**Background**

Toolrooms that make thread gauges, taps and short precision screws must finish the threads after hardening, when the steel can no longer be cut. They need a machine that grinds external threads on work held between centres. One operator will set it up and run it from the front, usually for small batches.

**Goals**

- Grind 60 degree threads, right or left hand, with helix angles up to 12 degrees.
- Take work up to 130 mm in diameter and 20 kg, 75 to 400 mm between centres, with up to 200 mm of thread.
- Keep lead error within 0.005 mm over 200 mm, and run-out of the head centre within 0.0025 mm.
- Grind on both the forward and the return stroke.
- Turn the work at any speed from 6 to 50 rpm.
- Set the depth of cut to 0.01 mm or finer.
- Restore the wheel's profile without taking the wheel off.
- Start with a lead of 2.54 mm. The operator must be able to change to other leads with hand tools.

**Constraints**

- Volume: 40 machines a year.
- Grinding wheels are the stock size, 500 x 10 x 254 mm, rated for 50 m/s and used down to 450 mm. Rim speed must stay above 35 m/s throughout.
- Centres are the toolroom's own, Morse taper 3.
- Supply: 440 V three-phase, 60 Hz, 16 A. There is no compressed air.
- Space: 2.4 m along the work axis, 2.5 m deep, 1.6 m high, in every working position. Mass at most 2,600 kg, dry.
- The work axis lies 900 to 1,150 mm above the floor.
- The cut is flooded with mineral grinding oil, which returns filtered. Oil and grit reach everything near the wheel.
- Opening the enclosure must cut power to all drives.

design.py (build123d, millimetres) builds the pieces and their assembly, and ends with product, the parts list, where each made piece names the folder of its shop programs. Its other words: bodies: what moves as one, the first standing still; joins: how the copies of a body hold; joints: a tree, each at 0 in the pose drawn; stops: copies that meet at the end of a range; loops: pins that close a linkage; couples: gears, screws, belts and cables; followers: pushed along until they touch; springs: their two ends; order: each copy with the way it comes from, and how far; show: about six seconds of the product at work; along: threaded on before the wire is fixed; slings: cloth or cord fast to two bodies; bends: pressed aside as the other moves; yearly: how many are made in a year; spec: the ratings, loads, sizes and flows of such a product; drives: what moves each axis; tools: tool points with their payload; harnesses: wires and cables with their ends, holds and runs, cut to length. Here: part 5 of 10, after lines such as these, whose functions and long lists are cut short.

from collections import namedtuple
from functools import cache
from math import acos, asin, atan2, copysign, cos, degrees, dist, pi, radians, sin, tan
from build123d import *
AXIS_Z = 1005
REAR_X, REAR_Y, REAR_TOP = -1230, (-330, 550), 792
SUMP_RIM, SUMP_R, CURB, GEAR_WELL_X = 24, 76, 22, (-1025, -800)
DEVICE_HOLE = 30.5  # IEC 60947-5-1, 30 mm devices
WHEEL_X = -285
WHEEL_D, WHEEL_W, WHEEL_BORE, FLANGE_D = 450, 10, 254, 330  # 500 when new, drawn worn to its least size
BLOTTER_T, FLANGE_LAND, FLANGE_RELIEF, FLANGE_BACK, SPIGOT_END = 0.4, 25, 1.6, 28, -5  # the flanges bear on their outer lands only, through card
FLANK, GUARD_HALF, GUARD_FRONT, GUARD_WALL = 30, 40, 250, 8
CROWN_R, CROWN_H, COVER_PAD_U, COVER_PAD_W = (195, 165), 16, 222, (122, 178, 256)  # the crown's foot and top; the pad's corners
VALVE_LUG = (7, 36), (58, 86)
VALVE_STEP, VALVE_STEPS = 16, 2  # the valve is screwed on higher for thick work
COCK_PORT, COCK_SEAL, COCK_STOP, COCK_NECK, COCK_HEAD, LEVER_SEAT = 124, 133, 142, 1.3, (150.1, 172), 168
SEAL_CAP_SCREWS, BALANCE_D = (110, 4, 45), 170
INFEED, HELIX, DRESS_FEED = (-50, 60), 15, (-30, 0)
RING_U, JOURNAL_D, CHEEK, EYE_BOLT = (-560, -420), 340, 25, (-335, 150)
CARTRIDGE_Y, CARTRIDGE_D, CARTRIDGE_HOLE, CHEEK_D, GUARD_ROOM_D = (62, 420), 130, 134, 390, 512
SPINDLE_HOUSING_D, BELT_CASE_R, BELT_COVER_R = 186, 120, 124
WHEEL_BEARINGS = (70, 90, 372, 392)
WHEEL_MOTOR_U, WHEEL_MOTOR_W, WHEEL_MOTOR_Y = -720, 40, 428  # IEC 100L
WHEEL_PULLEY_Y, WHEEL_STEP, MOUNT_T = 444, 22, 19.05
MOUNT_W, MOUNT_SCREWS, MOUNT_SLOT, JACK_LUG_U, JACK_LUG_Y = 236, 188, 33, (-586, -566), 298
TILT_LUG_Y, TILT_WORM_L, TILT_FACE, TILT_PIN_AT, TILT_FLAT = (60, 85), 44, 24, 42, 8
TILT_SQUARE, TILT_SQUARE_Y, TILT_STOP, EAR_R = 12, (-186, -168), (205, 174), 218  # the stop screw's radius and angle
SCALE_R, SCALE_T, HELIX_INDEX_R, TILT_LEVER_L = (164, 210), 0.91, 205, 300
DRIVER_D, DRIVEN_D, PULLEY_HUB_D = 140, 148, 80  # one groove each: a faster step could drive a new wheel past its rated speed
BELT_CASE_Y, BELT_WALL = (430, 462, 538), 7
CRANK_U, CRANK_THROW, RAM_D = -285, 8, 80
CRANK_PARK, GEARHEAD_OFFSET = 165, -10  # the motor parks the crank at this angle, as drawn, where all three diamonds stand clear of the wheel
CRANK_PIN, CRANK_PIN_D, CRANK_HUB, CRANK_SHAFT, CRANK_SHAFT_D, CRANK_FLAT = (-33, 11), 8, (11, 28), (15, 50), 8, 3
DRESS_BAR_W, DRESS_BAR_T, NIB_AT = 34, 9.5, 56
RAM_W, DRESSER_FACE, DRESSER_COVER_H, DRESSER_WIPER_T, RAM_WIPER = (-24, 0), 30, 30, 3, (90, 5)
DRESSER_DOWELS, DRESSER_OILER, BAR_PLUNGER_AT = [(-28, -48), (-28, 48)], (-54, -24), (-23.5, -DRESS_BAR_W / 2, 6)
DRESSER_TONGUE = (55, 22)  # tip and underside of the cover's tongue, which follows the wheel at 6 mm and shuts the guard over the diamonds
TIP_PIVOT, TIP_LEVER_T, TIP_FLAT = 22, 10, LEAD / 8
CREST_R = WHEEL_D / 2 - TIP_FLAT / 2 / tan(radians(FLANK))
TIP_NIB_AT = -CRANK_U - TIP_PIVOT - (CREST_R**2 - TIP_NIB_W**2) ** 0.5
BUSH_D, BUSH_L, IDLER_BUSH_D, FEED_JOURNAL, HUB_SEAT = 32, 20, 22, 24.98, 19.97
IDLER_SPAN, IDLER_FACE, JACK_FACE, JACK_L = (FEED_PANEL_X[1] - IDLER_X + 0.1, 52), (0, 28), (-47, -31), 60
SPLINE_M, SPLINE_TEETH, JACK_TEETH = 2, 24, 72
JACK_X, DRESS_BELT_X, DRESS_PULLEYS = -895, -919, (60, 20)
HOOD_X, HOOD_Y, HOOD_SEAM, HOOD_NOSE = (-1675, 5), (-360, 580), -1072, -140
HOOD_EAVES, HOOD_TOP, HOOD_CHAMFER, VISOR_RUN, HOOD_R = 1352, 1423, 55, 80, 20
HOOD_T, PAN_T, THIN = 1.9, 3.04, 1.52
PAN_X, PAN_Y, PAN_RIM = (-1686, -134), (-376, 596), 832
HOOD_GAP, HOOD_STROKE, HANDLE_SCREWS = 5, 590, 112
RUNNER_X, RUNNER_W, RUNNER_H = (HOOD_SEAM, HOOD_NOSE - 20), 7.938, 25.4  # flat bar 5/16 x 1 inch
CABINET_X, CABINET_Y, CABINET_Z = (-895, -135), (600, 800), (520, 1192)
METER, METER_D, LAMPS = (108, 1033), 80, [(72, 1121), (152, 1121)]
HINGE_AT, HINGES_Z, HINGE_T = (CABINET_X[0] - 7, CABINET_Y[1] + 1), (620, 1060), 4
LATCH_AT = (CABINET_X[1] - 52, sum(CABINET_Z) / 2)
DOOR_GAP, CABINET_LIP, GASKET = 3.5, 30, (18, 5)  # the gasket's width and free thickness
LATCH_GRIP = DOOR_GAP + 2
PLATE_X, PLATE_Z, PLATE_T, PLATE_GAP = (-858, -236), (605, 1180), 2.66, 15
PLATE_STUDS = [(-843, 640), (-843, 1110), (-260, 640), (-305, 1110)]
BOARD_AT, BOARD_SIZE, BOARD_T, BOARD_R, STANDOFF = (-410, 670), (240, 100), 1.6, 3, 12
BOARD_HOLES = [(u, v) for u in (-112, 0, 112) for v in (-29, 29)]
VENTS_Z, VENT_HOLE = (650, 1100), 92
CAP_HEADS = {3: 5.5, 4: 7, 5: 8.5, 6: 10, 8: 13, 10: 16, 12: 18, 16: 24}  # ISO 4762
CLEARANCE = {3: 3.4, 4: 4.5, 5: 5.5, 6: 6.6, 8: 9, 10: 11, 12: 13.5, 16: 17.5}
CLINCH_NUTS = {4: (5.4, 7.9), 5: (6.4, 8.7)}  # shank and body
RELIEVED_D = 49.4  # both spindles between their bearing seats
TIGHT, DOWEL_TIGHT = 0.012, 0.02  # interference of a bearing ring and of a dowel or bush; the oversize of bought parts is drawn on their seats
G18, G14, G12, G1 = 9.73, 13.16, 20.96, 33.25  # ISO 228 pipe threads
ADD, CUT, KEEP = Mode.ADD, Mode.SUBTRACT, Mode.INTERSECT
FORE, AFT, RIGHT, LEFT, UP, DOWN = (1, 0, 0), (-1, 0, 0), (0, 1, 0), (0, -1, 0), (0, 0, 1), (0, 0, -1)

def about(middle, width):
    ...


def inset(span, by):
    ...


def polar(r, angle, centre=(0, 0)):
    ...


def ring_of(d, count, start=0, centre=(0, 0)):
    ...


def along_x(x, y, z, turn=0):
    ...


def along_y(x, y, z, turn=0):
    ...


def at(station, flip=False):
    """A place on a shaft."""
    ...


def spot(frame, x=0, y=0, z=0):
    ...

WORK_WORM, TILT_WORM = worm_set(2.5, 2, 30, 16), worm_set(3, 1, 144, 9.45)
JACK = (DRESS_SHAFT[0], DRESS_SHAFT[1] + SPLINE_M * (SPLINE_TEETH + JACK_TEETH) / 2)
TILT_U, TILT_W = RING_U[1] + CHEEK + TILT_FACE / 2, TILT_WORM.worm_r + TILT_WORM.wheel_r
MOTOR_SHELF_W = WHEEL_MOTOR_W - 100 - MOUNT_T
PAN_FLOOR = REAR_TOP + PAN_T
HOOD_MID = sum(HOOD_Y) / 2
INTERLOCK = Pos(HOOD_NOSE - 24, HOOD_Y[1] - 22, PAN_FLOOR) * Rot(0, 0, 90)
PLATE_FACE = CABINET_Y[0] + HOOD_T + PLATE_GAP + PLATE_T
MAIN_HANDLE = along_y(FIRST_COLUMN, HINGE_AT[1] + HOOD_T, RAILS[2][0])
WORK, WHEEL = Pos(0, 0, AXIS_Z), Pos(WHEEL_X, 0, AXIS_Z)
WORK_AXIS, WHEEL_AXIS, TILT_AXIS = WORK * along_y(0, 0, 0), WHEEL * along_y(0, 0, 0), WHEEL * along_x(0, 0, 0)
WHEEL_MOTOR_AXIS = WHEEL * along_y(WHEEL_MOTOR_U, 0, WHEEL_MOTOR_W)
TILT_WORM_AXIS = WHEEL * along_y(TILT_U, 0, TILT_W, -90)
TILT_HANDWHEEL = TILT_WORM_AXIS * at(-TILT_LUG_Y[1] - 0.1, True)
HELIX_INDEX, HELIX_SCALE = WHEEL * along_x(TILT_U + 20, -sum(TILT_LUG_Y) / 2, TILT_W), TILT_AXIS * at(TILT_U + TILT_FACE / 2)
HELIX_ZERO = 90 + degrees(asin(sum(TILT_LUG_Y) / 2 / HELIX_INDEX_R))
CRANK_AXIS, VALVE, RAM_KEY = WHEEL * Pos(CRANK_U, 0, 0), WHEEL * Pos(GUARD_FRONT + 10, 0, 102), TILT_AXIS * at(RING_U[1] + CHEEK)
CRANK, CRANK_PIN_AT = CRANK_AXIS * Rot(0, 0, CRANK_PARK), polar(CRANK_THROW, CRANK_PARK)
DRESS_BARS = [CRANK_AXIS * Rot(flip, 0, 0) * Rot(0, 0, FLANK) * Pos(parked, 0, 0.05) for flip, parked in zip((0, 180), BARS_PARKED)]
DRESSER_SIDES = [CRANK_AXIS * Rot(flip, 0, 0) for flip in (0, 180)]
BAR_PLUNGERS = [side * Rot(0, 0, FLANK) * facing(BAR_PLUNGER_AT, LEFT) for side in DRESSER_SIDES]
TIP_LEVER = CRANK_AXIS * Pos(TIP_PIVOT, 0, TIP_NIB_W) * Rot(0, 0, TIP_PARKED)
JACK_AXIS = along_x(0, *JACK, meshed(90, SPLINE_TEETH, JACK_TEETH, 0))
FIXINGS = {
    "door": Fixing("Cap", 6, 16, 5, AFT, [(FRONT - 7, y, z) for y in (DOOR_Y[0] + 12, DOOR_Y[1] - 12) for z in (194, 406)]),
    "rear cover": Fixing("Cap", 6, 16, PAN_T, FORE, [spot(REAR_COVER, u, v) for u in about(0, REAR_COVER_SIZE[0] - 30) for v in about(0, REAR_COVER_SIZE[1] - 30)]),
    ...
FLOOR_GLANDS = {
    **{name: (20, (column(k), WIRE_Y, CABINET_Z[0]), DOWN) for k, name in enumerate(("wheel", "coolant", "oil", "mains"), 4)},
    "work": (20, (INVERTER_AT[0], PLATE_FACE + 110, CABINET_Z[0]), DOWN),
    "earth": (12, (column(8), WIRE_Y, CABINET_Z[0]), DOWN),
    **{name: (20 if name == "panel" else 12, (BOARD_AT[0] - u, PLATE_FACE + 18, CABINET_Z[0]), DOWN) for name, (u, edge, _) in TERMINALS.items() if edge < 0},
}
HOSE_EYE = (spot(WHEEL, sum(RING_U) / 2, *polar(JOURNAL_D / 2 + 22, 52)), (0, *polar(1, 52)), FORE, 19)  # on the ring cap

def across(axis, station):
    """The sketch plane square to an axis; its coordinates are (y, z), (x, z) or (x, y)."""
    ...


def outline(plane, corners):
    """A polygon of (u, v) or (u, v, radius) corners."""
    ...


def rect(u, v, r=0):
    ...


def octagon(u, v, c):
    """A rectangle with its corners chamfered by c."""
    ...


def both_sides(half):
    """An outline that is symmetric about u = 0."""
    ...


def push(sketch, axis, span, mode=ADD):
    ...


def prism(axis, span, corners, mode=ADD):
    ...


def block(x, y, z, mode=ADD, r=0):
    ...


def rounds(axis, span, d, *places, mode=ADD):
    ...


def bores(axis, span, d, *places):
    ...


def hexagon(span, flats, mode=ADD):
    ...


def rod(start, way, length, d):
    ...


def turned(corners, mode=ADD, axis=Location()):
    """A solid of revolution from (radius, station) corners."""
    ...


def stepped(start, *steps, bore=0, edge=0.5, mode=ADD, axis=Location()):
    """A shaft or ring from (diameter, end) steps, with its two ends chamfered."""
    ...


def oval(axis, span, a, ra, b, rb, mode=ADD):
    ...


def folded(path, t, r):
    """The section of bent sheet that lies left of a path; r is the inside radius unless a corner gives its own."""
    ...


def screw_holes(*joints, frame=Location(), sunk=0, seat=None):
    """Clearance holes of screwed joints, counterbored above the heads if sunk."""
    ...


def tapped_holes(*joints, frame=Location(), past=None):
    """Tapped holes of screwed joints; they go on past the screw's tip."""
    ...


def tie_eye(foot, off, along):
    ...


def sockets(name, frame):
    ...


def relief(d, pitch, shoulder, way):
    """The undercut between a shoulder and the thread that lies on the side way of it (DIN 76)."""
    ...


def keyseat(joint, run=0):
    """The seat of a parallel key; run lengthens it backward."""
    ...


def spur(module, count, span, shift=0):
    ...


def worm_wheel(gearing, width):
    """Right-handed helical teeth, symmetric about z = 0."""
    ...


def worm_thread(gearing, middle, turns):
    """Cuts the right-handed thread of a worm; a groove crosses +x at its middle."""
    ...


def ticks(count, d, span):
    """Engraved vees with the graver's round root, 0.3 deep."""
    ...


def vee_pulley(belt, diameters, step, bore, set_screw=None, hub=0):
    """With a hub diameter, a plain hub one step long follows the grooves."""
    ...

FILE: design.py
def ring_cap_casting(stock=0):
    """Stock lies in the ring, on its two thrust faces and on the worm's bosses."""
    body = inset(RING_U, 2)
    with BuildPart() as cap:
        rounds("X", inset(RING_U, -stock), JOURNAL_D + 44)
        block(inset(RING_U, -10), about(0, 480), (-200, 0), CUT)
        block(body, about(0, 480), (0, 45), r=8)
        rounds("Z", (180, 205), 50, (sum(RING_U) / 2, 0))
        add(WHEEL.inverse() * tie_eye(*HOSE_EYE[:3]))
        for y in (TILT_LUG_Y, (-TILT_LUG_Y[1], -TILT_LUG_Y[0])):
            prism("Y", inset(y, 3), [(body[1] - 60, 166), (body[1], 166), (body[1], 200), (TILT_U - 18, 200), (TILT_U - 18, TILT_W - 19), (TILT_U + 20, TILT_W - 19, 8), (TILT_U + 20, TILT_W + 20, 12), (body[1] - 10, TILT_W + 20, 30)])
            rounds("Y", inset(y, -stock), 34, (TILT_U, TILT_W))
        bores("X", inset(RING_U, -10), JOURNAL_D - 2 * stock)
    return cap.part


def make_ring_cap():
    with BuildPart() as cap:
        add(ring_cap_casting())
        bores("Y", about(0, 2 * TILT_LUG_Y[1]), 18, (TILT_U, TILT_W))
        bores("Z", (160, 205), 16, (sum(RING_U) / 2, 0))
        screw_holes("ring cap", frame=WHEEL)
        tapped_holes("tilt pointer", "helix index", "tilt stop", frame=WHEEL)
    return cap.part


TILT_POINTER = WHEEL * Pos(TILT_U, 0, TILT_W + 20)


def make_tilt_pointer():
    with BuildPart() as pointer:
        prism("X", (-23, 7), folded([(-147, 37), (-100, 37), (-100, 0), (-64, 0)], THIN, THIN))
        prism("Z", (0, 50), [(-23, -60), (-23, -118), (0, -147), (7, -128), (7, -60)], KEEP)
        screw_holes("tilt pointer", frame=TILT_POINTER)
    return pointer.part


CHEEKS_U, CRADLE_Y, CLAMP_SLIT = inset(RING_U, -CHEEK), (CARTRIDGE_Y[0] - 2, BELT_CASE_Y[0]), rect(about(0, 4), (0, 130))
JOURNAL_GROOVE, CLAMP_LUG_W = rect(((JOURNAL_D - 0.08) / 2, 200), inset(RING_U, -0.05)), (80, 120)


def cradle_casting(stock=0):
    """Stock lies on the journal and in both bores."""
    (rear, front), shelf = CHEEKS_U, MOTOR_SHELF_W
    with BuildPart() as cradle:
        # journal, arm and motor shelf
        stepped(rear, (CHEEK_D, front), edge=2, axis=along_x(0, 0, 0))
        turned(rect((JOURNAL_GROOVE[0][0] + stock, 200), inset(RING_U, stock - 0.05)), CUT, along_x(0, 0, 0))
        prism("Z", (-70, 70), [(front - 5, 95), (-40, 95), (-40, 415), (-130, 415, 40), (front + 4, 185), (front - 5, 176)])
        prism("Z", (shelf - 28, shelf), [(rear + 5, 60), (rear + 5, 150), (rear - 20, 190), (rear - 20, 426, 20), (WHEEL_MOTOR_U - 110, 426, 20), (WHEEL_MOTOR_U - 110, 150, 20), (rear - 70, 60, 30)])
        prism("Y", (70, 90), [(rear + 5, shelf - 27), (rear - 85, shelf - 27), (rear + 5, shelf - 88)])
        prism("Y", about(JACK_LUG_Y, 30), [(rear - 25, shelf - 28), (JACK_LUG_U[1], shelf - 28, 12), (JACK_LUG_U[1], shelf + 24, 4), (JACK_LUG_U[0], shelf + 24, 4), (JACK_LUG_U[0], shelf - 2), (rear - 25, shelf - 2)])
        for side in (-1, 1):  # ears that meet the stop screw
            flank = TILT_STOP[1] + side * (HELIX + degrees(asin(CAP_HEADS[10] / 2 / TILT_STOP[0])))
            prism("X", (RING_U[1] + 2, front - 3), [polar(r, flank + side * a) for r, a in ((CHEEK_D / 2 - 10, 0), (EAR_R, 0), (EAR_R, 7), (CHEEK_D / 2 - 10, 12))])
        # spindle housing with its clamp lugs
        stepped(CRADLE_Y[0], (SPINDLE_HOUSING_D, CRADLE_Y[1]), edge=0, axis=along_y(0, 0, 0))
        block(about(0, 54), (90, 390), CLAMP_LUG_W, r=8)
        # cores
        turned(octagon((62, JOURNAL_D / 2 - 18), inset(RING_U, -5), 10), CUT, along_x(0, 0, 0))
        bores("X", CHEEKS_U, 70, *[polar(107, angle) for angle in (90, 150, 210, 270)])
        prism("Z", (-70, 54), [(front + 20, 111, 15), (-100, 111, 15), (-100, 399, 15), (-126, 399, 15), (front + 20, 179, 15)], CUT)
        rounds("Z", (40, 78), 44, EYE_BOLT)
        bores("Y", (0, 500), CARTRIDGE_D - 2 * stock)
        bores("X", CHEEKS_U, RAM_D - 2 * stock)
    return cradle.part


def make_cradle():
    with BuildPart() as cradle:
        add(cradle_casting())
        prism("Y", CRADLE_Y, CLAMP_SLIT, CUT)
        bores("Z", (40, 78), 16, EYE_BOLT)
        bores("X", (CHEEKS_U[1] - RAM_WIPER[1], CHEEKS_U[1]), RAM_WIPER[0])
        for place in FIXINGS["cartridge clamp"].places:
            stepped(-27, (10, 0), (CLEARANCE[10], 27), edge=0, mode=CUT, axis=along_x(0, place[1], place[2] - AXIS_Z))
        tapped_holes("tilt segment", "wheel guard", "belt case", "motor mount", "belt jack", "ram key", "dresser cap", frame=WHEEL)
    return cradle.part


TILT_SEGMENT = TILT_AXIS * at(TILT_U) * Rot(0, 0, 90)


def tilt_segment_blank():
    face = about(0, TILT_FACE)
    with BuildPart() as segment:
        stepped(face[0], (2 * (TILT_WORM.wheel_r + TILT_WORM.module) - 0.02, face[1]), bore=320, edge=0)
        prism("Z", face, [(0, 0), polar(300, -HELIX - 6.25), polar(300, HELIX + 6.25)], KEEP)
        screw_holes("tilt segment", frame=TILT_SEGMENT)
    return segment.part


def make_tilt_segment():
    blank = tilt_segment_blank()
    with BuildPart() as segment:
        add(worm_wheel(TILT_WORM, TILT_FACE))
        add(blank, mode=KEEP)
    return segment.part


# One tick a degree: its angle and its inner radius
HELIX_TICKS = [(HELIX_ZERO + a, SCALE_R[1] - (20 if a == 0 else 15 if a % 5 == 0 else 10)) for a in range(-HELIX, HELIX + 1)]


def helix_scale_blank():
    with BuildPart() as blank:
        stepped(0, (2 * SCALE_R[1], SCALE_T), bore=2 * SCALE_R[0], edge=0)
        prism("Z", (0, SCALE_T), [(0, 0), polar(300, 70), polar(300, HELIX_ZERO + HELIX + 3)], KEEP)
        screw_holes("tilt segment", frame=HELIX_SCALE)
    return blank.part


def make_helix_scale():
    with BuildPart() as scale_plate:
        add(helix_scale_blank())
        push([outline(across("Z", SCALE_T - 0.25), rect((r, SCALE_R[1] - 1), about(0, 0.2))).face().rotate(Axis.Z, a) for a, r in HELIX_TICKS], "Z", (0, 1), CUT)
    return scale_plate.part


def make_helix_index():
    point = polar(HELIX_INDEX_R, HELIX_ZERO)[1] - TILT_W
    with BuildPart() as index:
        prism("Z", (0, THIN), both_sides([(7, 10, 3), (7, point + 14), (0.5, point)]))
        screw_holes("helix index", frame=HELIX_INDEX)
    return index.part


def make_ratchet_hub():
    with BuildPart() as hub:
        stepped(TILT_SQUARE_Y[0], (30, TILT_SQUARE_Y[0] + 2), (24, TILT_SQUARE_Y[1] - 2), (30, TILT_SQUARE_Y[1]))
        block(about(0, TILT_SQUARE + 0.05), about(0, TILT_SQUARE + 0.05), TILT_SQUARE_Y, CUT)
    return hub.part


def make_ratchet_lever():
    with BuildPart() as lever:
        rounds("Z", inset(TILT_SQUARE_Y, 2.1), 42)
        prism("X", (-TILT_LEVER_L, 0), rect(about(0, 18), inset(TILT_SQUARE_Y, 3), 5))
        bores("Z", TILT_SQUARE_Y, 24.1)
    return lever.part


def make_tilt_worm():
    end = TILT_LUG_Y[0] - 0.1
    with BuildPart() as worm:
        stepped(-end, (28, -TILT_WORM_L / 2), (2 * (TILT_WORM.worm_r + TILT_WORM.module), TILT_WORM_L / 2), (28, end))
        worm_thread(TILT_WORM, -TILT_WORM.lead / 2, 4)
        bores("Z", (-end, end), 18)
        bores("X", (-15, 15), 5 - DOWEL_TIGHT, (0, TILT_PIN_AT))
    return worm.part


def make_tilt_shaft():
    """The ratchet lever on its square lifts the motor's side of the cradle; the handwheel lowers it and reads the minutes."""
    with BuildPart() as shaft:
        stepped(TILT_SQUARE_Y[0], (17.97, TILT_LUG_Y[1] + 1))
        with BuildSketch(across("Z", TILT_SQUARE_Y[0])) as flats:
            Circle(TILT_SQUARE)
            Rectangle(TILT_SQUARE, TILT_SQUARE, mode=CUT)
        push(flats.sketch, "Z", TILT_SQUARE_Y, CUT)
        tapped_holes("tilt ratchet", frame=TILT_WORM_AXIS)
        block((TILT_FLAT, 10), about(0, 20), about(FIXINGS["tilt handwheel"].places[0][1], 12), CUT)
        bores("X", (-15, 15), 5 - DOWEL_TIGHT, (0, TILT_PIN_AT))
    return shaft.part


def make_tilt_handwheel():
    with BuildPart() as wheel:
        turned([(9, 0), (20, 0), (20, 60, 4), (55, 60), (55, 80, 5), (42, 80, 2), (38, 68), (9, 68)])
        ticks(75, 110, (60, 68))  # two minutes of arc each
        tapped_holes("tilt handwheel", frame=TILT_HANDWHEEL)
    return wheel.part


def make_ram_key():
    with BuildPart() as key:
        prism("Z", (0, 8), both_sides([(26, -68, 4), (26, -46, 2), (5.98, -46, 2.5), (5.98, -RAM_D / 2 + 6)]))
        screw_holes("ram key", frame=RAM_KEY)
    return key.part


def make_tommy_screw():
    with BuildPart() as screw:
        stepped(0, (12, 4), (16, 55), (24, 80))
        rounds("X", (-55, 55), 10, (0, 68))
    return screw.part


def make_spindle_sleeve():
    with BuildPart() as sleeve:
        stepped(CARTRIDGE_Y[0], (CARTRIDGE_D, CARTRIDGE_Y[1]), edge=1.5)
        stepped(CARTRIDGE_Y[0], (90, WHEEL_BEARINGS[1] + 20), (80, WHEEL_BEARINGS[2] - 4), (90, CARTRIDGE_Y[1]), edge=0, mode=CUT)
        tapped_holes("front seal cap", "rear seal cap", frame=WHEEL_AXIS)
    return sleeve.part


NOSE_TAPER = [(17.5, -20), (22.5, 30)]  # 1 in 5


def make_wheel_spindle():
    end = WHEEL_PULLEY_Y + 2 * WHEEL_STEP
    with BuildPart() as spindle:
        stepped(-36, (24, NOSE_TAPER[1][1]), (45, 50), (60, WHEEL_BEARINGS[0]), (50 + TIGHT, WHEEL_BEARINGS[1] + 24), (RELIEVED_D, WHEEL_BEARINGS[2] - 4), (50 + TIGHT, WHEEL_BEARINGS[3] + 20),
                (50, WHEEL_BEARINGS[3] + 33), (40, WHEEL_PULLEY_Y), (28, end - 1), (20, end + 13))
        turned([(0, NOSE_TAPER[0][1]), *NOSE_TAPER, (0, NOSE_TAPER[1][1])])
        relief(24, 1.5, NOSE_TAPER[0][1], -1)
        relief(20, 1.5, end - 1, 1)
        keyseat("wheel pulley")
    return spindle.part


def make_bearing_spacer():
    with BuildPart() as spacer:
        stepped(0, (60, WHEEL_BEARINGS[2] - WHEEL_BEARINGS[1] - 20), bore=50.1)
    return spacer.part


def seal_cap(spigot, thick, recess, seal, shaft):
    with BuildPart() as cap:
        stepped(-spigot, (89.95, 0), (128, thick), bore=shaft + 1)
        bores("Z", (-spigot, recess), 80)
        bores("Z", (thick - 7, thick), seal)
        bores("Z", (0, 5), CLEARANCE[6], *ring_of(*SEAL_CAP_SCREWS))
        bores("Z", (5, thick), 11.5, *ring_of(*SEAL_CAP_SCREWS))
    return cap.part


def make_front_seal_cap():
    return seal_cap(WHEEL_BEARINGS[0] - CARTRIDGE_Y[0], 12, -2, 75, 60)


def make_rear_seal_cap():
    return seal_cap(5, 18, 7, 55, 40)


FLANGE_FACE, LAND_R = WHEEL_W / 2 + BLOTTER_T, FLANGE_D / 2 - FLANGE_LAND
HUB_TAPER, HUB_RECESS = [(17.3, -22), NOSE_TAPER[1]], (WHEEL_BORE - 0.1, 2 * LAND_R, FLANGE_FACE, FLANGE_FACE + FLANGE_RELIEF)  # the recess frees the edge of the wheel's bore


def make_wheel_hub():
    seat = HUB_RECESS[0] / 2
    with BuildPart() as hub:
        turned([HUB_TAPER[0], (40, -22), (40, SPIGOT_END), (seat - 1, SPIGOT_END), (seat, SPIGOT_END + 1), (seat, FLANGE_FACE), (FLANGE_D / 2, FLANGE_FACE), (FLANGE_D / 2, 18), (LAND_R, 22), (50, 22), (42, 30),
                HUB_TAPER[1]])
        turned(rect([d / 2 for d in HUB_RECESS[:2]], HUB_RECESS[2:]), CUT)
        tapped_holes("wheel flange", frame=WHEEL_AXIS)
    return hub.part


def make_wheel_flange():
    floor = -FLANGE_FACE - FLANGE_RELIEF
    with BuildPart() as flange:
        turned([(40.05, floor), (LAND_R, floor), (LAND_R, -FLANGE_FACE), (FLANGE_D / 2, -FLANGE_FACE), (FLANGE_D / 2, -18), (LAND_R, -FLANGE_BACK), (40.05, -FLANGE_BACK)])
        bores("Z", (-FLANGE_BACK, 0), 8, *ring_of(BALANCE_D, 12))  # for balancing screws
        screw_holes("wheel flange", frame=WHEEL_AXIS)
    return flange.part


def make_wheel_nut():
    with BuildPart() as nut:
        stepped(0, (56, 5))
        hexagon((5, 14), 36)
        bores("Z", (0, 14), 24)
    return nut.part


def make_grinding_wheel():
    shoulder = WHEEL_D / 2 - WHEEL_W / 2 / tan(radians(FLANK))
    with BuildPart() as wheel:
        turned([(WHEEL_BORE / 2, -WHEEL_W / 2), (shoulder, -WHEEL_W / 2), *[(CREST_R, y) for y in about(0, TIP_FLAT)], (shoulder, WHEEL_W / 2), (WHEEL_BORE / 2, WHEEL_W / 2)])
    return wheel.part


GUARD_BACK = [(182, 320, 30), (-110, 320, 200), (-272, 170, 160), (-272, -115, 160), (-130, -270, 30), (95, -270, 100), (190, -190, 10)]
GUARD_MOUTH = [(145, -60, 60), (145, 55, 30), (220, 97, 20)]
GUARD_OUTLINE = [(GUARD_FRONT, 98), (GUARD_FRONT, COVER_PAD_W[2]), (236, 264), *GUARD_BACK, *GUARD_MOUTH]
# The dresser's head slides in a tunnel of guard and cover, and fills it; the tip lever has a channel in its floor, and the motor stands behind the band
TUNNEL_U, TUNNEL_HALF, TUNNEL_W, TIP_CHANNEL, MOTOR_NICHE = (-288, -211), 59, (-27, 33), (27, -43), (-262, 33)
GUARD_DRAINS_Y, GUARD_DRAIN_L = ((-GUARD_HALF - 10, -14), (14, GUARD_HALF - GUARD_WALL)), 50  # in the floor, on both sides of the wheel's plane, for either tilt


def tunnel_walls(span):
    prism("Y", span, rect((TUNNEL_U[0], TUNNEL_U[1] + GUARD_WALL), (TUNNEL_W[0] - GUARD_WALL, TUNNEL_W[1] + GUARD_WALL), 6))


def tunnel():
    (floor, roof), (half, channel) = TUNNEL_W, TIP_CHANNEL
    prism("X", TUNNEL_U, both_sides([(half, channel, 3), (half, floor), (TUNNEL_HALF, floor, 3), (TUNNEL_HALF, roof, 3)]), CUT)


def wheel_guard_casting():
    with BuildPart() as guard:
        prism("Y", about(0, 2 * GUARD_HALF), GUARD_OUTLINE)
        rounds("Y", (GUARD_HALF, CRADLE_Y[0]), SPINDLE_HOUSING_D)
        tunnel_walls((-GUARD_HALF, TUNNEL_HALF + GUARD_WALL))
        prism("Y", about(0, 2 * GUARD_HALF), rect(TUNNEL_U, (TIP_CHANNEL[1] - GUARD_WALL, 0), 6))
        bores("Y", (-GUARD_HALF, GUARD_HALF - GUARD_WALL), GUARD_ROOM_D)
        prism("Y", (-GUARD_HALF, GUARD_HALF - GUARD_WALL), [(0, 0), (205, 150), (240, 160, 6), (240, 248, 6), (177, 310, 20), (0, 310, 15)], CUT)
        tunnel()
        block((TUNNEL_U[0] - 10, MOTOR_NICHE[0]), about(0, 2 * MOTOR_NICHE[1]), (0, GUARD_ROOM_D / 2), CUT, 5)
        for y in GUARD_DRAINS_Y:
            block(about(0, GUARD_DRAIN_L), y, about(-GUARD_ROOM_D / 2, 40), CUT, 6)
        bores("Y", (0, 70), CARTRIDGE_HOLE)
    return guard.part


def make_wheel_guard():
    with BuildPart() as guard:
        add(wheel_guard_casting())
        screw_holes("wheel guard", frame=WHEEL)
        tapped_holes("guard cover", frame=WHEEL)
        for step in range(VALVE_STEPS + 1):
            tapped_holes("coolant valve", frame=WHEEL * at(-step * VALVE_STEP))
    return guard.part


def guard_cover_casting(stock=0):
    """Crowned over the wheel's flange and nut; stock lies on its back."""
    face, (foot, top), (low, knee, high) = -GUARD_HALF - GUARD_WALL, CROWN_R, COVER_PAD_W
    with BuildPart() as cover:
        prism("Y", (face, stock - GUARD_HALF), rect(about(0, 700), about(0, 700)))
        prism("Y", (face - 3, face), [(GUARD_FRONT, low), (GUARD_FRONT, high), (COVER_PAD_U, high, 4), (COVER_PAD_U, knee, 20)])
        turned([(0, face), (foot, face), (top, face - CROWN_H, 30), (0, face - CROWN_H)], axis=along_y(0, 0, 0))
        turned([(0, 0), (foot - 2, 0), (foot - 2, -GUARD_HALF), (top - 2, -GUARD_HALF - CROWN_H, 22), (0, -GUARD_HALF - CROWN_H)], CUT, along_y(0, 0, 0))
        prism("Y", (face - CROWN_H, 0), GUARD_OUTLINE, KEEP)
        tunnel_walls((-TUNNEL_HALF - GUARD_WALL, stock - GUARD_HALF))
        tunnel()
    return cover.part


def make_guard_cover():
    with BuildPart() as cover:
        add(guard_cover_casting())
        screw_holes("guard cover", frame=WHEEL)
    return cover.part


VALVE_Y, VALVE_H, VALVE_R = about(0, 2 * GUARD_HALF), 150, 3
NOZZLE_END, THROTTLE = -44, along_x(13, 0, -28)
SPOUT_BALL_D, SPOUT_D, SPOUT_BORE, SPOUT_L, SPOUT_THREAD, SPOUT_CENTRE = 16, 7, 5.5, 30, (16, 7), 5
SPOUT_SWING, SPOUT_AIM = 40, 36  # degrees from upright, in the wheel's plane; 11 aims the jet at the cut of a new wheel
SPOUT_SOCKET = VALVE * at(NOZZLE_END, True) * Rot(0, 0, 90)
SPOUT = SPOUT_SOCKET * at(SPOUT_CENTRE) * Rot(-SPOUT_AIM, 0, 0)


def make_coolant_valve():
    with BuildPart() as valve:
        block(about(0, 20), VALVE_Y, (0, VALVE_H), r=VALVE_R)
        prism("Z", (0, VALVE_H), [(9, 0), (10, -1), (10, 1)], CUT)
        prism("X", (10, 34), rect(*VALVE_LUG, 2))
        stepped(0, (12, 14), (9, 110), (12, VALVE_H), edge=0, mode=CUT)
        stepped(0, (8.5, VALVE_Y[1] - 14), (G14, VALVE_Y[1]), edge=0, mode=CUT, axis=along_y(0, 0, COCK_PORT))  # G1/4 port
        tapped_holes("cock", frame=VALVE, past=1)
        tapped_holes("valve lug", frame=VALVE)
        screw_holes("coolant valve", frame=VALVE, sunk=8)
    return valve.part


def make_coolant_cock():
    with BuildPart() as cock:
        stepped(112, (11.96, COCK_SEAL - 1), (9.6, COCK_SEAL + 1), (11.96, COCK_HEAD[0]), (18, COCK_HEAD[1]))
        block(about(0, 12.05), about(0, 20), (LEVER_SEAT, COCK_HEAD[1]), CUT)
        for axis in "XY":  # quarter-turn stop
            prism(axis, (COCK_NECK, 7), rect((-2.5, 12), about(COCK_STOP, 6), 2.45), CUT)
        bores("Z", (112, COCK_PORT + 4), 8.5)
        bores("Y", (0, 6), 7, (0, COCK_PORT))
        tapped_holes("cock lever", frame=VALVE)
    return cock.part


def make_cock_lever():
    with BuildPart() as lever:
        prism("X", about(0, 12), [(-7, LEVER_SEAT), (10, LEVER_SEAT), (60, 172, 4), (60, 190, 4), (-7, 186, 2)])
        screw_holes("cock lever", frame=VALVE, sunk=20)
    return lever.part


def make_coolant_nozzle():
    with BuildPart() as nozzle:
        stepped(NOZZLE_END, (26, -12), (18, 0), (12, 12), bore=8.5)
        bores("Z", (NOZZLE_END, NOZZLE_END + SPOUT_THREAD[1] + 3), SPOUT_THREAD[0])
        relief(12, 1, 0, 1)
        add(THROTTLE * rod((0, 0, 0), DOWN, 13, 8), mode=CUT)
    return nozzle.part


def make_throttle_screw():
    with BuildPart() as screw:
        stepped(-10, (8, 1), (14, 7), (38, 15), edge=1.5)
    return screw.part


def make_spout_socket():
    """Its seat grips the spout's ball."""
    lip = polar(SPOUT_BALL_D / 2, 90 - SPOUT_SWING - degrees(asin(SPOUT_D / SPOUT_BALL_D)), (0, SPOUT_CENTRE))
    with BuildPart() as socket:
        stepped(-SPOUT_THREAD[1], (SPOUT_THREAD[0], 1))
        hexagon((0, lip[1]), 22)
        with Locations((0, 0, SPOUT_CENTRE)):
            Sphere(SPOUT_BALL_D / 2, mode=CUT)
        bores("Z", (-SPOUT_THREAD[1], SPOUT_CENTRE), 12)
    return socket.part


def make_coolant_spout():
    with BuildPart() as spout:
        Sphere(SPOUT_BALL_D / 2)
        rounds("Z", (0, SPOUT_L), SPOUT_D)
        turned([(0, -SPOUT_BALL_D / 2), (4.5, -SPOUT_BALL_D / 2), (SPOUT_BORE / 2, 0), (SPOUT_BORE / 2, SPOUT_L), (0, SPOUT_L)], CUT)
    return spout.part


def make_hose_tail():
    with BuildPart() as tail:
        stepped(-12, (G14, 0), (13, 34))
        hexagon((0, 8), 17)
        bores("Z", (-12, 34), 9)
    return tail.part


BELT_PILLARS = [(x - WHEEL_X, z - AXIS_Z) for x, _, z in FIXINGS["belt cover"].places]


def belt_outline(span, r, mode=ADD):
    oval("Y", span, (0, 0), r, (WHEEL_MOTOR_U, WHEEL_MOTOR_W), r - 20, mode)


def belt_case_casting():
    with BuildPart() as case:
        belt_outline(BELT_CASE_Y[:2], BELT_CASE_R)
        fillet(case.faces().sort_by(Axis.Y)[0].edges(), 6)
        belt_outline((BELT_CASE_Y[0] + BELT_WALL, BELT_CASE_Y[1]), BELT_CASE_R - BELT_WALL, CUT)
        rounds("Y", BELT_CASE_Y[:2], 26, *BELT_PILLARS)
        bores("Y", BELT_CASE_Y[:2], CARTRIDGE_HOLE)
        bores("Y", BELT_CASE_Y[:2], 70, (WHEEL_MOTOR_U, WHEEL_MOTOR_W))
    return case.part


def make_belt_case():
    with BuildPart() as case:
        add(belt_case_casting())
        screw_holes("belt case", frame=WHEEL)
        tapped_holes("belt cover", frame=WHEEL)
    return case.part


def belt_cover_casting():
    with BuildPart() as cover:
        belt_outline(BELT_CASE_Y[1:], BELT_COVER_R)
        fillet(cover.faces().sort_by(Axis.Y)[-1].edges(), 8)
        belt_outline((BELT_CASE_Y[1], BELT_CASE_Y[2] - BELT_WALL), BELT_COVER_R - BELT_WALL, CUT)
        rounds("Y", BELT_CASE_Y[1:], 24, *BELT_PILLARS)
    return cover.part


def make_belt_cover():
    with BuildPart() as cover:
        add(belt_cover_casting())
        screw_holes("belt cover", frame=WHEEL)
    return cover.part


def make_wheel_motor():  # IEC 100L on feet
    with BuildPart() as motor:
        turned([(0, 110), (80, 110, 20), (97, 135, 10), (97, WHEEL_MOTOR_Y - 25, 10), (60, WHEEL_MOTOR_Y), (0, WHEEL_MOTOR_Y)])
        prism("Z", (WHEEL_MOTOR_Y - 222, WHEEL_MOTOR_Y - 44), both_sides([(98, 100), (98, 86), (66, 86), (60, 60)]))
        prism("Y", (-145, -90), rect(about(0, 100), about(330, 100), 8))
        sockets("Wheel motor", WHEEL_MOTOR_AXIS)
        bores("Z", (WHEEL_MOTOR_Y - 50, WHEEL_MOTOR_Y), 28.2)
        screw_holes("wheel motor", frame=WHEEL_MOTOR_AXIS)
    return motor.part


def make_wheel_motor_shaft():
    with BuildPart() as shaft:
        stepped(WHEEL_MOTOR_Y - 50, (28, WHEEL_MOTOR_Y + 60))
        keyseat("wheel motor")
    return shaft.part


MOTOR_MOUNT, MOUNT_Y = WHEEL * Pos(WHEEL_MOTOR_U, 0, MOTOR_SHELF_W), (162, 426)


def motor_mount_blank():
    with BuildPart() as blank:
        block(about(0, MOUNT_W), MOUNT_Y, (0, MOUNT_T), r=10)
    return blank.part


def make_motor_mount():
    with BuildPart() as mount:
        add(motor_mount_blank())
        for x, y, _ in FIXINGS["motor mount"].places:
            block(about(x - WHEEL_X - WHEEL_MOTOR_U, MOUNT_SLOT), about(y, 11), (0, MOUNT_T), CUT, 5)
        screw_holes("wheel motor", frame=MOTOR_MOUNT, sunk=13)
    return mount.part


def make_wheel_motor_pulley():
    return vee_pulley("SPA", [DRIVER_D], WHEEL_STEP, 28, 1.5 * WHEEL_STEP, PULLEY_HUB_D)


def make_wheel_pulley():
    return vee_pulley("SPA", [DRIVEN_D], WHEEL_STEP, 28, hub=PULLEY_HUB_D)


# =====================================================================================================
# Dresser
RAM_REAR, RAM_HEAD, NIB_L, DRESS_NUT_L = RING_U[0] + 15, CHEEKS_U[1] + 40, 25, 36
RAM_SHANK = [(RAM_D / 2 - 1, RAM_REAR), (RAM_D / 2 - 0.02, RAM_REAR + 1), (RAM_D / 2 - 0.02, RAM_HEAD - 3), (RAM_D / 2 - 0.5, RAM_HEAD - 3), (RAM_D / 2 - 0.5, RAM_HEAD)]
RAM_BORE = [(18, RAM_REAR), (18, RAM_REAR + DRESS_NUT_L), (11, RAM_REAR + DRESS_NUT_L), (11, RAM_REAR + 110)]
RAM_HALF, BAR_WAY, BAR_WAY_DEPTH = 56, rect((-66, 120), about(0, DRESS_BAR_W + 0.06), 8.5), DRESS_BAR_T + 0.1
RAM_WINDOW_D = 2 * CRANK_THROW + CRANK_PIN_D + 2
RAM_KEYWAY, KEYWAY_W = (CHEEKS_U[1], CHEEKS_U[1] + 8 - DRESS_FEED[0]), 7 - RAM_D / 2


def bar_way(n, frame):
    """The way of one diamond bar, with the hole for the spring plunger that holds the bar against the far wall."""
    side = frame.inverse() * DRESSER_SIDES[n] * Rot(0, 0, FLANK)
    extrude(outline(Plane.XY, BAR_WAY).moved(side), amount=BAR_WAY_DEPTH, dir=Plane(side).z_dir, mode=CUT)
    stepped(-1, (6, 20), (7, 40), edge=0, mode=CUT, axis=frame.inverse() * BAR_PLUNGERS[n])


def make_dresser_ram():
    face = CRANK_U + DRESSER_FACE
    with BuildPart() as ram:
        turned([(0, RAM_REAR), *RAM_SHANK, (0, RAM_HEAD)], axis=along_x(0, 0, 0))
        prism("Z", RAM_W, [(RAM_HEAD, -RAM_HALF), (face, -RAM_HALF, 4), (face, RAM_HALF, 4), (RAM_HEAD, RAM_HALF)])
        bar_way(1, WHEEL)
        block(RAM_KEYWAY, about(0, 12), (-RAM_D / 2, KEYWAY_W), CUT)
        for end in inset(RAM_KEYWAY, 4):
            block(about(end, 8), about(0, 20), (-RAM_D / 2, KEYWAY_W), CUT, 3.3)
        turned([(0, RAM_REAR), *RAM_BORE, (0, RAM_BORE[-1][1])], CUT, along_x(0, 0, 0))
        bores("Z", RAM_W, RAM_WINDOW_D, (CRANK_U, 0))
        bores("Z", RAM_W, 6, (CRANK_U + TIP_PIVOT, 0))
        bores("Z", RAM_W, 6 - DOWEL_TIGHT, *[(CRANK_U + u, y) for u, y in DRESSER_DOWELS])
        tapped_holes("dresser cover", "lower wiper", frame=WHEEL)
    return ram.part


def make_tip_lever():
    """The crank pin swings it, and its diamond crosses the wheel's tip."""
    with BuildPart() as lever:
        block((-40, 28), about(0, 18), about(0, TIP_LEVER_T), r=4)
        block(about(-TIP_PIVOT, 2 * CRANK_THROW + CRANK_PIN_D + 1), about(0, CRANK_PIN_D + 0.05), about(0, TIP_LEVER_T), CUT, 3.9)
        bores("Z", about(0, TIP_LEVER_T), 8.02)
        bores("X", (TIP_NIB_AT - NIB_L, TIP_NIB_AT), 6)
        tapped_holes("nib 3", frame=TIP_LEVER)
    return lever.part


def make_dresser_wiper():
    with BuildPart() as wiper:
        block((DRESSER_FACE, DRESSER_FACE + DRESSER_WIPER_T), about(0, 102), (0, 18))
        push(outline(Plane.XY, rect((0, 120), about(0, DRESS_BAR_W))).moved(Rot(0, 0, FLANK)), "Z", (0, DRESS_BAR_T + 0.05), CUT)
        screw_holes("upper wiper", frame=CRANK_AXIS)
    return wiper.part


def make_spring_plunger():
    with BuildPart() as plunger:
        stepped(0, (2.7, 1.5), (6, 21.5))
        hexagon((19, 21.5), 3, CUT)
    return plunger.part


NIB_TIP = (CRANK_U + WHEEL_D / 2) * sin(radians(FLANK)) + 0.05


def make_dresser_bar():
    with BuildPart() as bar:
        block((-50, NIB_AT + 7), about(0, DRESS_BAR_W), (0, DRESS_BAR_T), r=3)
        block(about(0, CRANK_PIN_D + 0.05), about(0, 2 * CRANK_THROW + CRANK_PIN_D + 1), (0, DRESS_BAR_T), CUT, 3.9)
        bores("Y", (NIB_TIP, NIB_TIP + NIB_L), 6, (NIB_AT, DRESS_BAR_T / 2))
        tapped_holes("nib 1", frame=DRESS_BARS[0])
    return bar.part


def make_diamond_nib():
    with BuildPart() as nib:
        turned([(0, 0), (3, -5), (3, -NIB_L), (0, -NIB_L)])
    return nib.part


def make_dresser_cover():
    height = (0, DRESSER_COVER_H)
    with BuildPart() as cover:
        block((RAM_HEAD - CRANK_U + 1, DRESSER_FACE), about(0, 2 * RAM_HALF), height, r=4)
        block((0, DRESSER_TONGUE[0]), about(0, 2 * RAM_HALF), (DRESSER_TONGUE[1], DRESSER_COVER_H), r=4)
        bar_way(0, CRANK_AXIS)
        bores("Z", height, 32)
        bores("Z", height, 8, DRESSER_OILER)
        bores("Z", height, 6.02, *DRESSER_DOWELS)
        screw_holes("dresser cover", frame=CRANK_AXIS, sunk=6)
        tapped_holes("dresser motor", "upper wiper", frame=CRANK_AXIS)
    return cover.part


def make_dresser_crank():
    with BuildPart() as crank:
        stepped(CRANK_HUB[0], (28, CRANK_HUB[1]))
        rounds("Z", CRANK_PIN, CRANK_PIN_D, (CRANK_THROW, 0))
        bores("Z", (CRANK_SHAFT[0] - 1, CRANK_HUB[1]), CRANK_SHAFT_D)
        tapped_holes("dresser crank", frame=CRANK)
    return crank.part


def make_dresser_motor_shaft():
    with BuildPart() as shaft:
        stepped(CRANK_SHAFT[0], (CRANK_SHAFT_D, CRANK_SHAFT[1]))
        block((-CRANK_SHAFT_D, -CRANK_FLAT), about(0, CRANK_SHAFT_D), (CRANK_SHAFT[0], CRANK_HUB[1]), CUT)
    return shaft.part


def make_dresser_motor():
    with BuildPart() as motor:
        block(about(GEARHEAD_OFFSET, 60), about(0, 60), (30, 62), r=4)
        block(about(GEARHEAD_OFFSET - 35, 14), about(0, 22), (36, 60), r=2)  # the park switch, worked by a cam on the output shaft
        stepped(62, (58, 137), edge=2, axis=Pos(GEARHEAD_OFFSET, 0))
        sockets("Dresser motor", CRANK_AXIS)
        bores("Z", (30, CRANK_SHAFT[1]), CRANK_SHAFT_D + 0.1)
        screw_holes("dresser motor", frame=CRANK_AXIS)
    return motor.part


def make_dresser_screw():
    rear = RING_U[0] - CHEEK
    with BuildPart() as screw:
        stepped(rear - 52, (10, rear - 18.1), (15.96, rear + 0.05), (32, rear + 6), (20, RAM_REAR + 70))
        turned(rect((8, 11), (rear + 6, rear + 12)), CUT)
        block(about(0, 10), (4, 6), (rear - 52, rear - 20), CUT)
    return screw.part


def make_dresser_nut():
    with BuildPart() as nut:
        stepped(0, (36.04, DRESS_NUT_L), bore=20)
    return nut.part


def make_dresser_cap():
    with BuildPart() as cap:
        stepped(-18, (124, 0), bore=16, edge=1)
        screw_holes("dresser cap", frame=TILT_AXIS * at(RING_U[0] - CHEEK), sunk=9)
    return cap.part


def make_jack_gear():
    with BuildPart() as gear:
        spur(SPLINE_M, JACK_TEETH, JACK_FACE)
        stepped(-JACK_L, (30, JACK_FACE[0]), (60, DRESS_BELT_X - JACK_X - 2), (29.98, -0.1))
        bores("Z", (-JACK_L, 0), IDLER_BUSH_D - DOWEL_TIGHT)
        screw_holes("jack pulley", frame=JACK_AXIS * at(JACK_X))
    return gear.part


def belt_radius(count):
    return 5 * count / (2 * pi) - 0.57


JACK_PULLEY, DRESSER_PULLEY = JACK_AXIS * at(DRESS_BELT_X), along_x(DRESS_BELT_X, 0, AXIS_Z)


def make_timing_pulley(count, bore, hub, joint, frame, flange_d=0):
    with BuildPart() as pulley:
        stepped(-2, (2 * belt_radius(count), 17), (bore + 16, hub), bore=bore, edge=0)
        bores("Z", (-2, 17), 3.1, *ring_of(2 * belt_radius(count) - 1.1, count))
        if flange_d:
            for span in ((-2, -1), (16, 17)):
                stepped(span[0], (flange_d, span[1]), bore=bore, edge=0)
        tapped_holes(joint, frame=frame)
    return pulley.part


def make_timing_belt():
    with BuildPart() as belt:
        for back, mode in ((1.8, ADD), (0, CUT)):
            oval("Z", (0, 15), (0, 0), belt_radius(DRESS_PULLEYS[0]) + back, (-JACK[0], AXIS_Z - JACK[1]), belt_radius(DRESS_PULLEYS[1]) + back, mode)
    return belt.part


# =====================================================================================================
# Hood
HOOD = Pos(0, HOOD_MID, PAN_FLOOR)
HOOD_HALF = (HOOD_Y[1] - HOOD_Y[0]) / 2
SIDE_WINDOW = [(-1548, 30), (-1548, 452, 24), (-1195, 447, 6), (-1195, 355), (-1068, 355), (-1068, 30)]
WINDOW_STUDS = [(-1560, 60), (-1560, 420), (-1230, 462), (-1056, 330), (-1056, 60)]

def make_hood_pan():
    half, rim = (PAN_Y[1] - PAN_Y[0]) / 2, PAN_RIM - PAN_FLOOR
    with BuildPart() as pan:
        prism("X", PAN_X, folded([(-half, rim), (-half, -PAN_T), (half, -PAN_T), (half, rim)], PAN_T, PAN_T))
        block((REAR_X + SUMP_RIM, 0), about(0, REAR_Y[1] - REAR_Y[0] - 2 * SUMP_RIM), (-PAN_T, 0), CUT, SUMP_R)
        bores("Z", (-PAN_T, 0), 9, spot(HOOD.inverse() * INTERLOCK)[:2])
        screw_holes("pan", "rear hood", "hood stops", "hood front stops", frame=HOOD)
        tapped_holes("interlock", frame=HOOD)
    return pan.part


def make_pan_end():
    with BuildPart() as end:
        prism("Z", (0, PAN_T), both_sides([((PAN_Y[1] - PAN_Y[0]) / 2, 0, 2 * PAN_T), ((PAN_Y[1] - PAN_Y[0]) / 2, PAN_RIM - REAR_TOP)]))
    return end.part


def hood_arch(less, foot):
    half, eaves, top = HOOD_HALF - less, HOOD_EAVES - PAN_FLOOR, HOOD_TOP - PAN_FLOOR
    slope = atan2(top - eaves, HOOD_CHAMFER)
    return [(half, foot), (half, eaves - less * tan(pi / 4 - slope / 2), HOOD_R - HOOD_T - less), (HOOD_HALF - HOOD_CHAMFER - less * tan(slope / 2), top - less, HOOD_R - HOOD_T - less)]


def make_front_hood():
    with BuildPart() as hood:
        prism("X", (HOOD_SEAM, HOOD_NOSE), folded(both_sides(hood_arch(0, 10)), HOOD_T, HOOD_T))
    return hood.part


def hood_nose_form(less):
    """The solid that the nose's outside, less a wall, lies on."""
    eaves, top = HOOD_EAVES - PAN_FLOOR, HOOD_TOP - PAN_FLOOR
    rise, corner, cheek = top - eaves, (-102, HOOD_HALF, eaves), polar(1, 52)
    facets = [((HOOD_X[1], 0, eaves), (rise, 0, VISOR_RUN))]
    for side in (1, -1):
        facets += [((corner[0], side * corner[1], eaves), (x, side * y, z)) for x, y, z in ((0, rise, HOOD_CHAMFER), (*cheek, 0), (cheek[0] * rise, cheek[1] * rise, HOOD_CHAMFER))]
    with BuildPart() as form:
        block((-400, HOOD_X[1] - HOOD_R), about(0, 2 * (HOOD_HALF - HOOD_R)), (0, top - HOOD_R))
        for point, normal in facets:
            split(bisect_by=Plane(point, z_dir=normal).offset(-HOOD_R), keep=Keep.BOTTOM)
    return offset(form.part, HOOD_R - less, kind=Kind.ARC)


def make_hood_nose():
    eaves, top = HOOD_EAVES - PAN_FLOOR, HOOD_TOP - PAN_FLOOR
    outside, inside = hood_nose_form(0), hood_nose_form(HOOD_T)
    with BuildPart() as nose:
        add(outside)
        add(inside, mode=CUT)
        prism("Y", about(0, 1000), [(HOOD_NOSE, 290), (-104, 322, 20), (-104, 452, 25), (0, eaves - 14), (20, eaves - 14), (20, top + 5), (HOOD_NOSE, top + 5)], KEEP)
        screw_holes("hood handle", frame=HOOD)
    return nose.part


def make_hood_runner():
    with BuildPart() as runner:
        block(RUNNER_X, about(0, RUNNER_W), (0, RUNNER_H))
    return runner.part


def make_pull_handle():
    with BuildPart() as handle:
        prism("X", about(0, 20), both_sides([(43, 30, 8), (44, 0), (72, 0), (62, 14, 16), (58, 42, 16)]))
        bores("Z", (0, 10), 5, *[(0, y) for y in about(0, HANDLE_SCREWS)])
    return handle.part


def make_rear_hood():
    half = HOOD_HALF - HOOD_GAP
    with BuildPart() as hood:
        prism("X", (HOOD_X[0], HOOD_SEAM + 30), folded(both_sides([(half - 30, 0), *hood_arch(HOOD_GAP, 0)]), HOOD_T, HOOD_T))
        prism("Y", (-half - 1, -half + 3), SIDE_WINDOW, CUT)
        bores("Y", (-half - 1, -half + 3), 5, *WINDOW_STUDS)
        screw_holes("rear hood", frame=HOOD)
    return hood.part


def make_hood_back():
    arch = [(y, z, r[0] + HOOD_T) if r else (y, z) for y, z, *r in hood_arch(HOOD_GAP, 0)]
    with BuildPart() as back:
        prism("Z", (0, HOOD_T), both_sides(arch))
        with BuildSketch():
            with Locations((200, 300)), GridLocations(0, 20, 1, 10):
                SlotOverall(220, 6)
        extrude(amount=HOOD_T, mode=CUT)
        bores("Z", (0, HOOD_T), 40, (-330, 90))
    return back.part


def make_side_panel():
    with BuildPart() as panel:
        block((-1572, -1046), (16, 474), (0, THIN), r=10)
        bores("Z", (0, THIN), CLEARANCE[5], *WINDOW_STUDS)
    return panel.part


# =====================================================================================================
# Switch cabinet
CABINET = Pos(0, CABINET_Y[0], 0)
CABINET_DEPTH = HINGE_AT[1] - DOOR_GAP - CABINET_Y[0]
CABINET_DOOR, PLATE = Pos(0, CABINET_Y[1]), Location(across("Y", PLATE_FACE))
EARTH_STUDS = [((-840, CABINET_Y[0] + HOOD_T, 560), RIGHT), ((CABINET_X[0] + HOOD_T, 750, 900), FORE), ((-800, HINGE_AT[1], 760), LEFT)]


def make_cabinet_shell():
    left, right = CABINET_X
    with BuildPart() as shell:
        prism("Z", inset(CABINET_Z, HOOD_T), folded([(left + CABINET_LIP, CABINET_DEPTH), (left, CABINET_DEPTH), (left, 0), (right, 0), (right, CABINET_DEPTH), (right - CABINET_LIP, CABINET_DEPTH)], HOOD_T, 6))
        bores("X", (right - 3, right), DEVICE_HOLE, *LAMPS)
        bores("X", (right - 3, right), METER_D + 2, METER)
        bores("Y", (0, 3), 5, *PLATE_STUDS)
        for z in VENTS_Z:
            prism("X", (left, left + 3), rect(about((CABINET_Y[1] - CABINET_Y[0]) / 2, VENT_HOLE), about(z, VENT_HOLE), 2), CUT)
        add([CABINET.inverse() * rod(seat, -Vector(way), HOOD_T, 5) for seat, way in EARTH_STUDS[:2]], mode=CUT)
        bores("X", (left, left + 3), CLINCH_NUTS[5][0], *[(y - CABINET_Y[0], z) for _, y, z in FIXINGS["hinges"].places])
        screw_holes("cabinet", frame=CABINET)
        tapped_holes("meter", "vents", frame=CABINET)
    return shell.part


def make_cabinet_end():
    with BuildPart() as end:
        block(CABINET_X, (0, CABINET_DEPTH), (0, HOOD_T), r=6 + HOOD_T)
    return end.part


def make_cabinet_floor():
    with BuildPart() as floor:
        add(make_cabinet_end())
        for d, (x, y, _), _ in FLOOR_GLANDS.values():
            bores("Z", (0, HOOD_T), d + 0.3, (x, y - CABINET_Y[0]))
    return floor.part


def make_cabinet_lip():
    with BuildPart() as lip:
        block(inset(CABINET_X, CABINET_LIP), about(0, CABINET_LIP - HOOD_T), (0, HOOD_T))
    return lip.part


def make_door_gasket():
    width, thickness = GASKET
    with BuildPart() as gasket:
        for margin, mode in ((10, ADD), (10 + width, CUT)):
            prism("Y", (CABINET_DEPTH, CABINET_DEPTH + thickness), rect(inset(CABINET_X, margin), inset(CABINET_Z, margin)), mode)
    return gasket.part


def make_cabinet_door():
    with BuildPart() as door:
        prism("X", inset(CABINET_X, 1), folded([(-14, CABINET_Z[0] - 5), (1 + HOOD_T, CABINET_Z[0] - 5), (1 + HOOD_T, CABINET_Z[1] + 5), (-14, CABINET_Z[1] + 5)], HOOD_T, HOOD_T))
        bores("Y", (0, 4), 22.3, LATCH_AT, spot(MAIN_HANDLE)[::2])
        bores("Y", (0, 4), 5, EARTH_STUDS[2][0][::2])
        bores("Y", (0, 4), CLINCH_NUTS[4][0], *[p[::2] for p in FIXINGS["main handle"].places])
    return door.part


def make_hinge_pin_leaf():
    with BuildPart() as leaf:
        stepped(-40, (12, 0), (6, 25))
        block((7 - HINGE_T, 7), (-30, 0), (-40, 0))
        screw_holes("hinges", frame=Pos(*HINGE_AT, HINGES_Z[0]))
    return leaf.part


def make_hinge_eye_leaf():
    with BuildPart() as leaf:
        stepped(0, (12, 40))
        block((0, 36), (HOOD_T, HOOD_T + HINGE_T), (0, 40))
        bores("Z", (0, 27), 6.1)
    return leaf.part


def make_latch_body():
    with BuildPart() as latch:
        stepped(0.1 - LATCH_GRIP, (22, HOOD_T), (30, 8), bore=12.1)
    return latch.part


def make_latch_key():
    with BuildPart() as key:
        stepped(-LATCH_GRIP, (12, 8.1), (18, 12))
        block(about(0, 8), about(0, 8), (-LATCH_GRIP - 2.8, 0))
        block(about(0, 44), about(0, 8), (12, 28), r=3)
        bores("Z", (-LATCH_GRIP - 3, 5), 5)
    return key.part


def make_latch_cam():
    """Its bevelled edges draw the door onto the gasket."""
    with BuildPart() as cam:
        block((-10, 36), about(0, 18), (-LATCH_GRIP - 3, -LATCH_GRIP), r=4)
        block(about(0, 8.05), about(0, 8.05), (-LATCH_GRIP - 3, -LATCH_GRIP), CUT)
        for side in (-1, 1):
            prism("X", (12, 36), [(2 * side, -LATCH_GRIP), (9 * side, -LATCH_GRIP), (9 * side, -LATCH_GRIP - 2)][::side], CUT)
    return cam.part


def make_mounting_plate():
    with BuildPart() as plate:
        block(PLATE_X, PLATE_Z, (0, PLATE_T), r=6)
        bores("Z", (0, PLATE_T), CLEARANCE[5], *PLATE_STUDS)
        bores("Z", (0, PLATE_T), 3, *[p[::2] for p in FIXINGS["board"].places])
        tapped_holes("rails", "ducts", "inverter", frame=PLATE)
    return plate.part


def make_cycle_board():
    with BuildPart() as board:
        block(*[about(0, side) for side in BOARD_SIZE], (0, BOARD_T), r=BOARD_R)
        bores("Z", (0, BOARD_T), 3.2, *BOARD_HOLES)
    return board.part
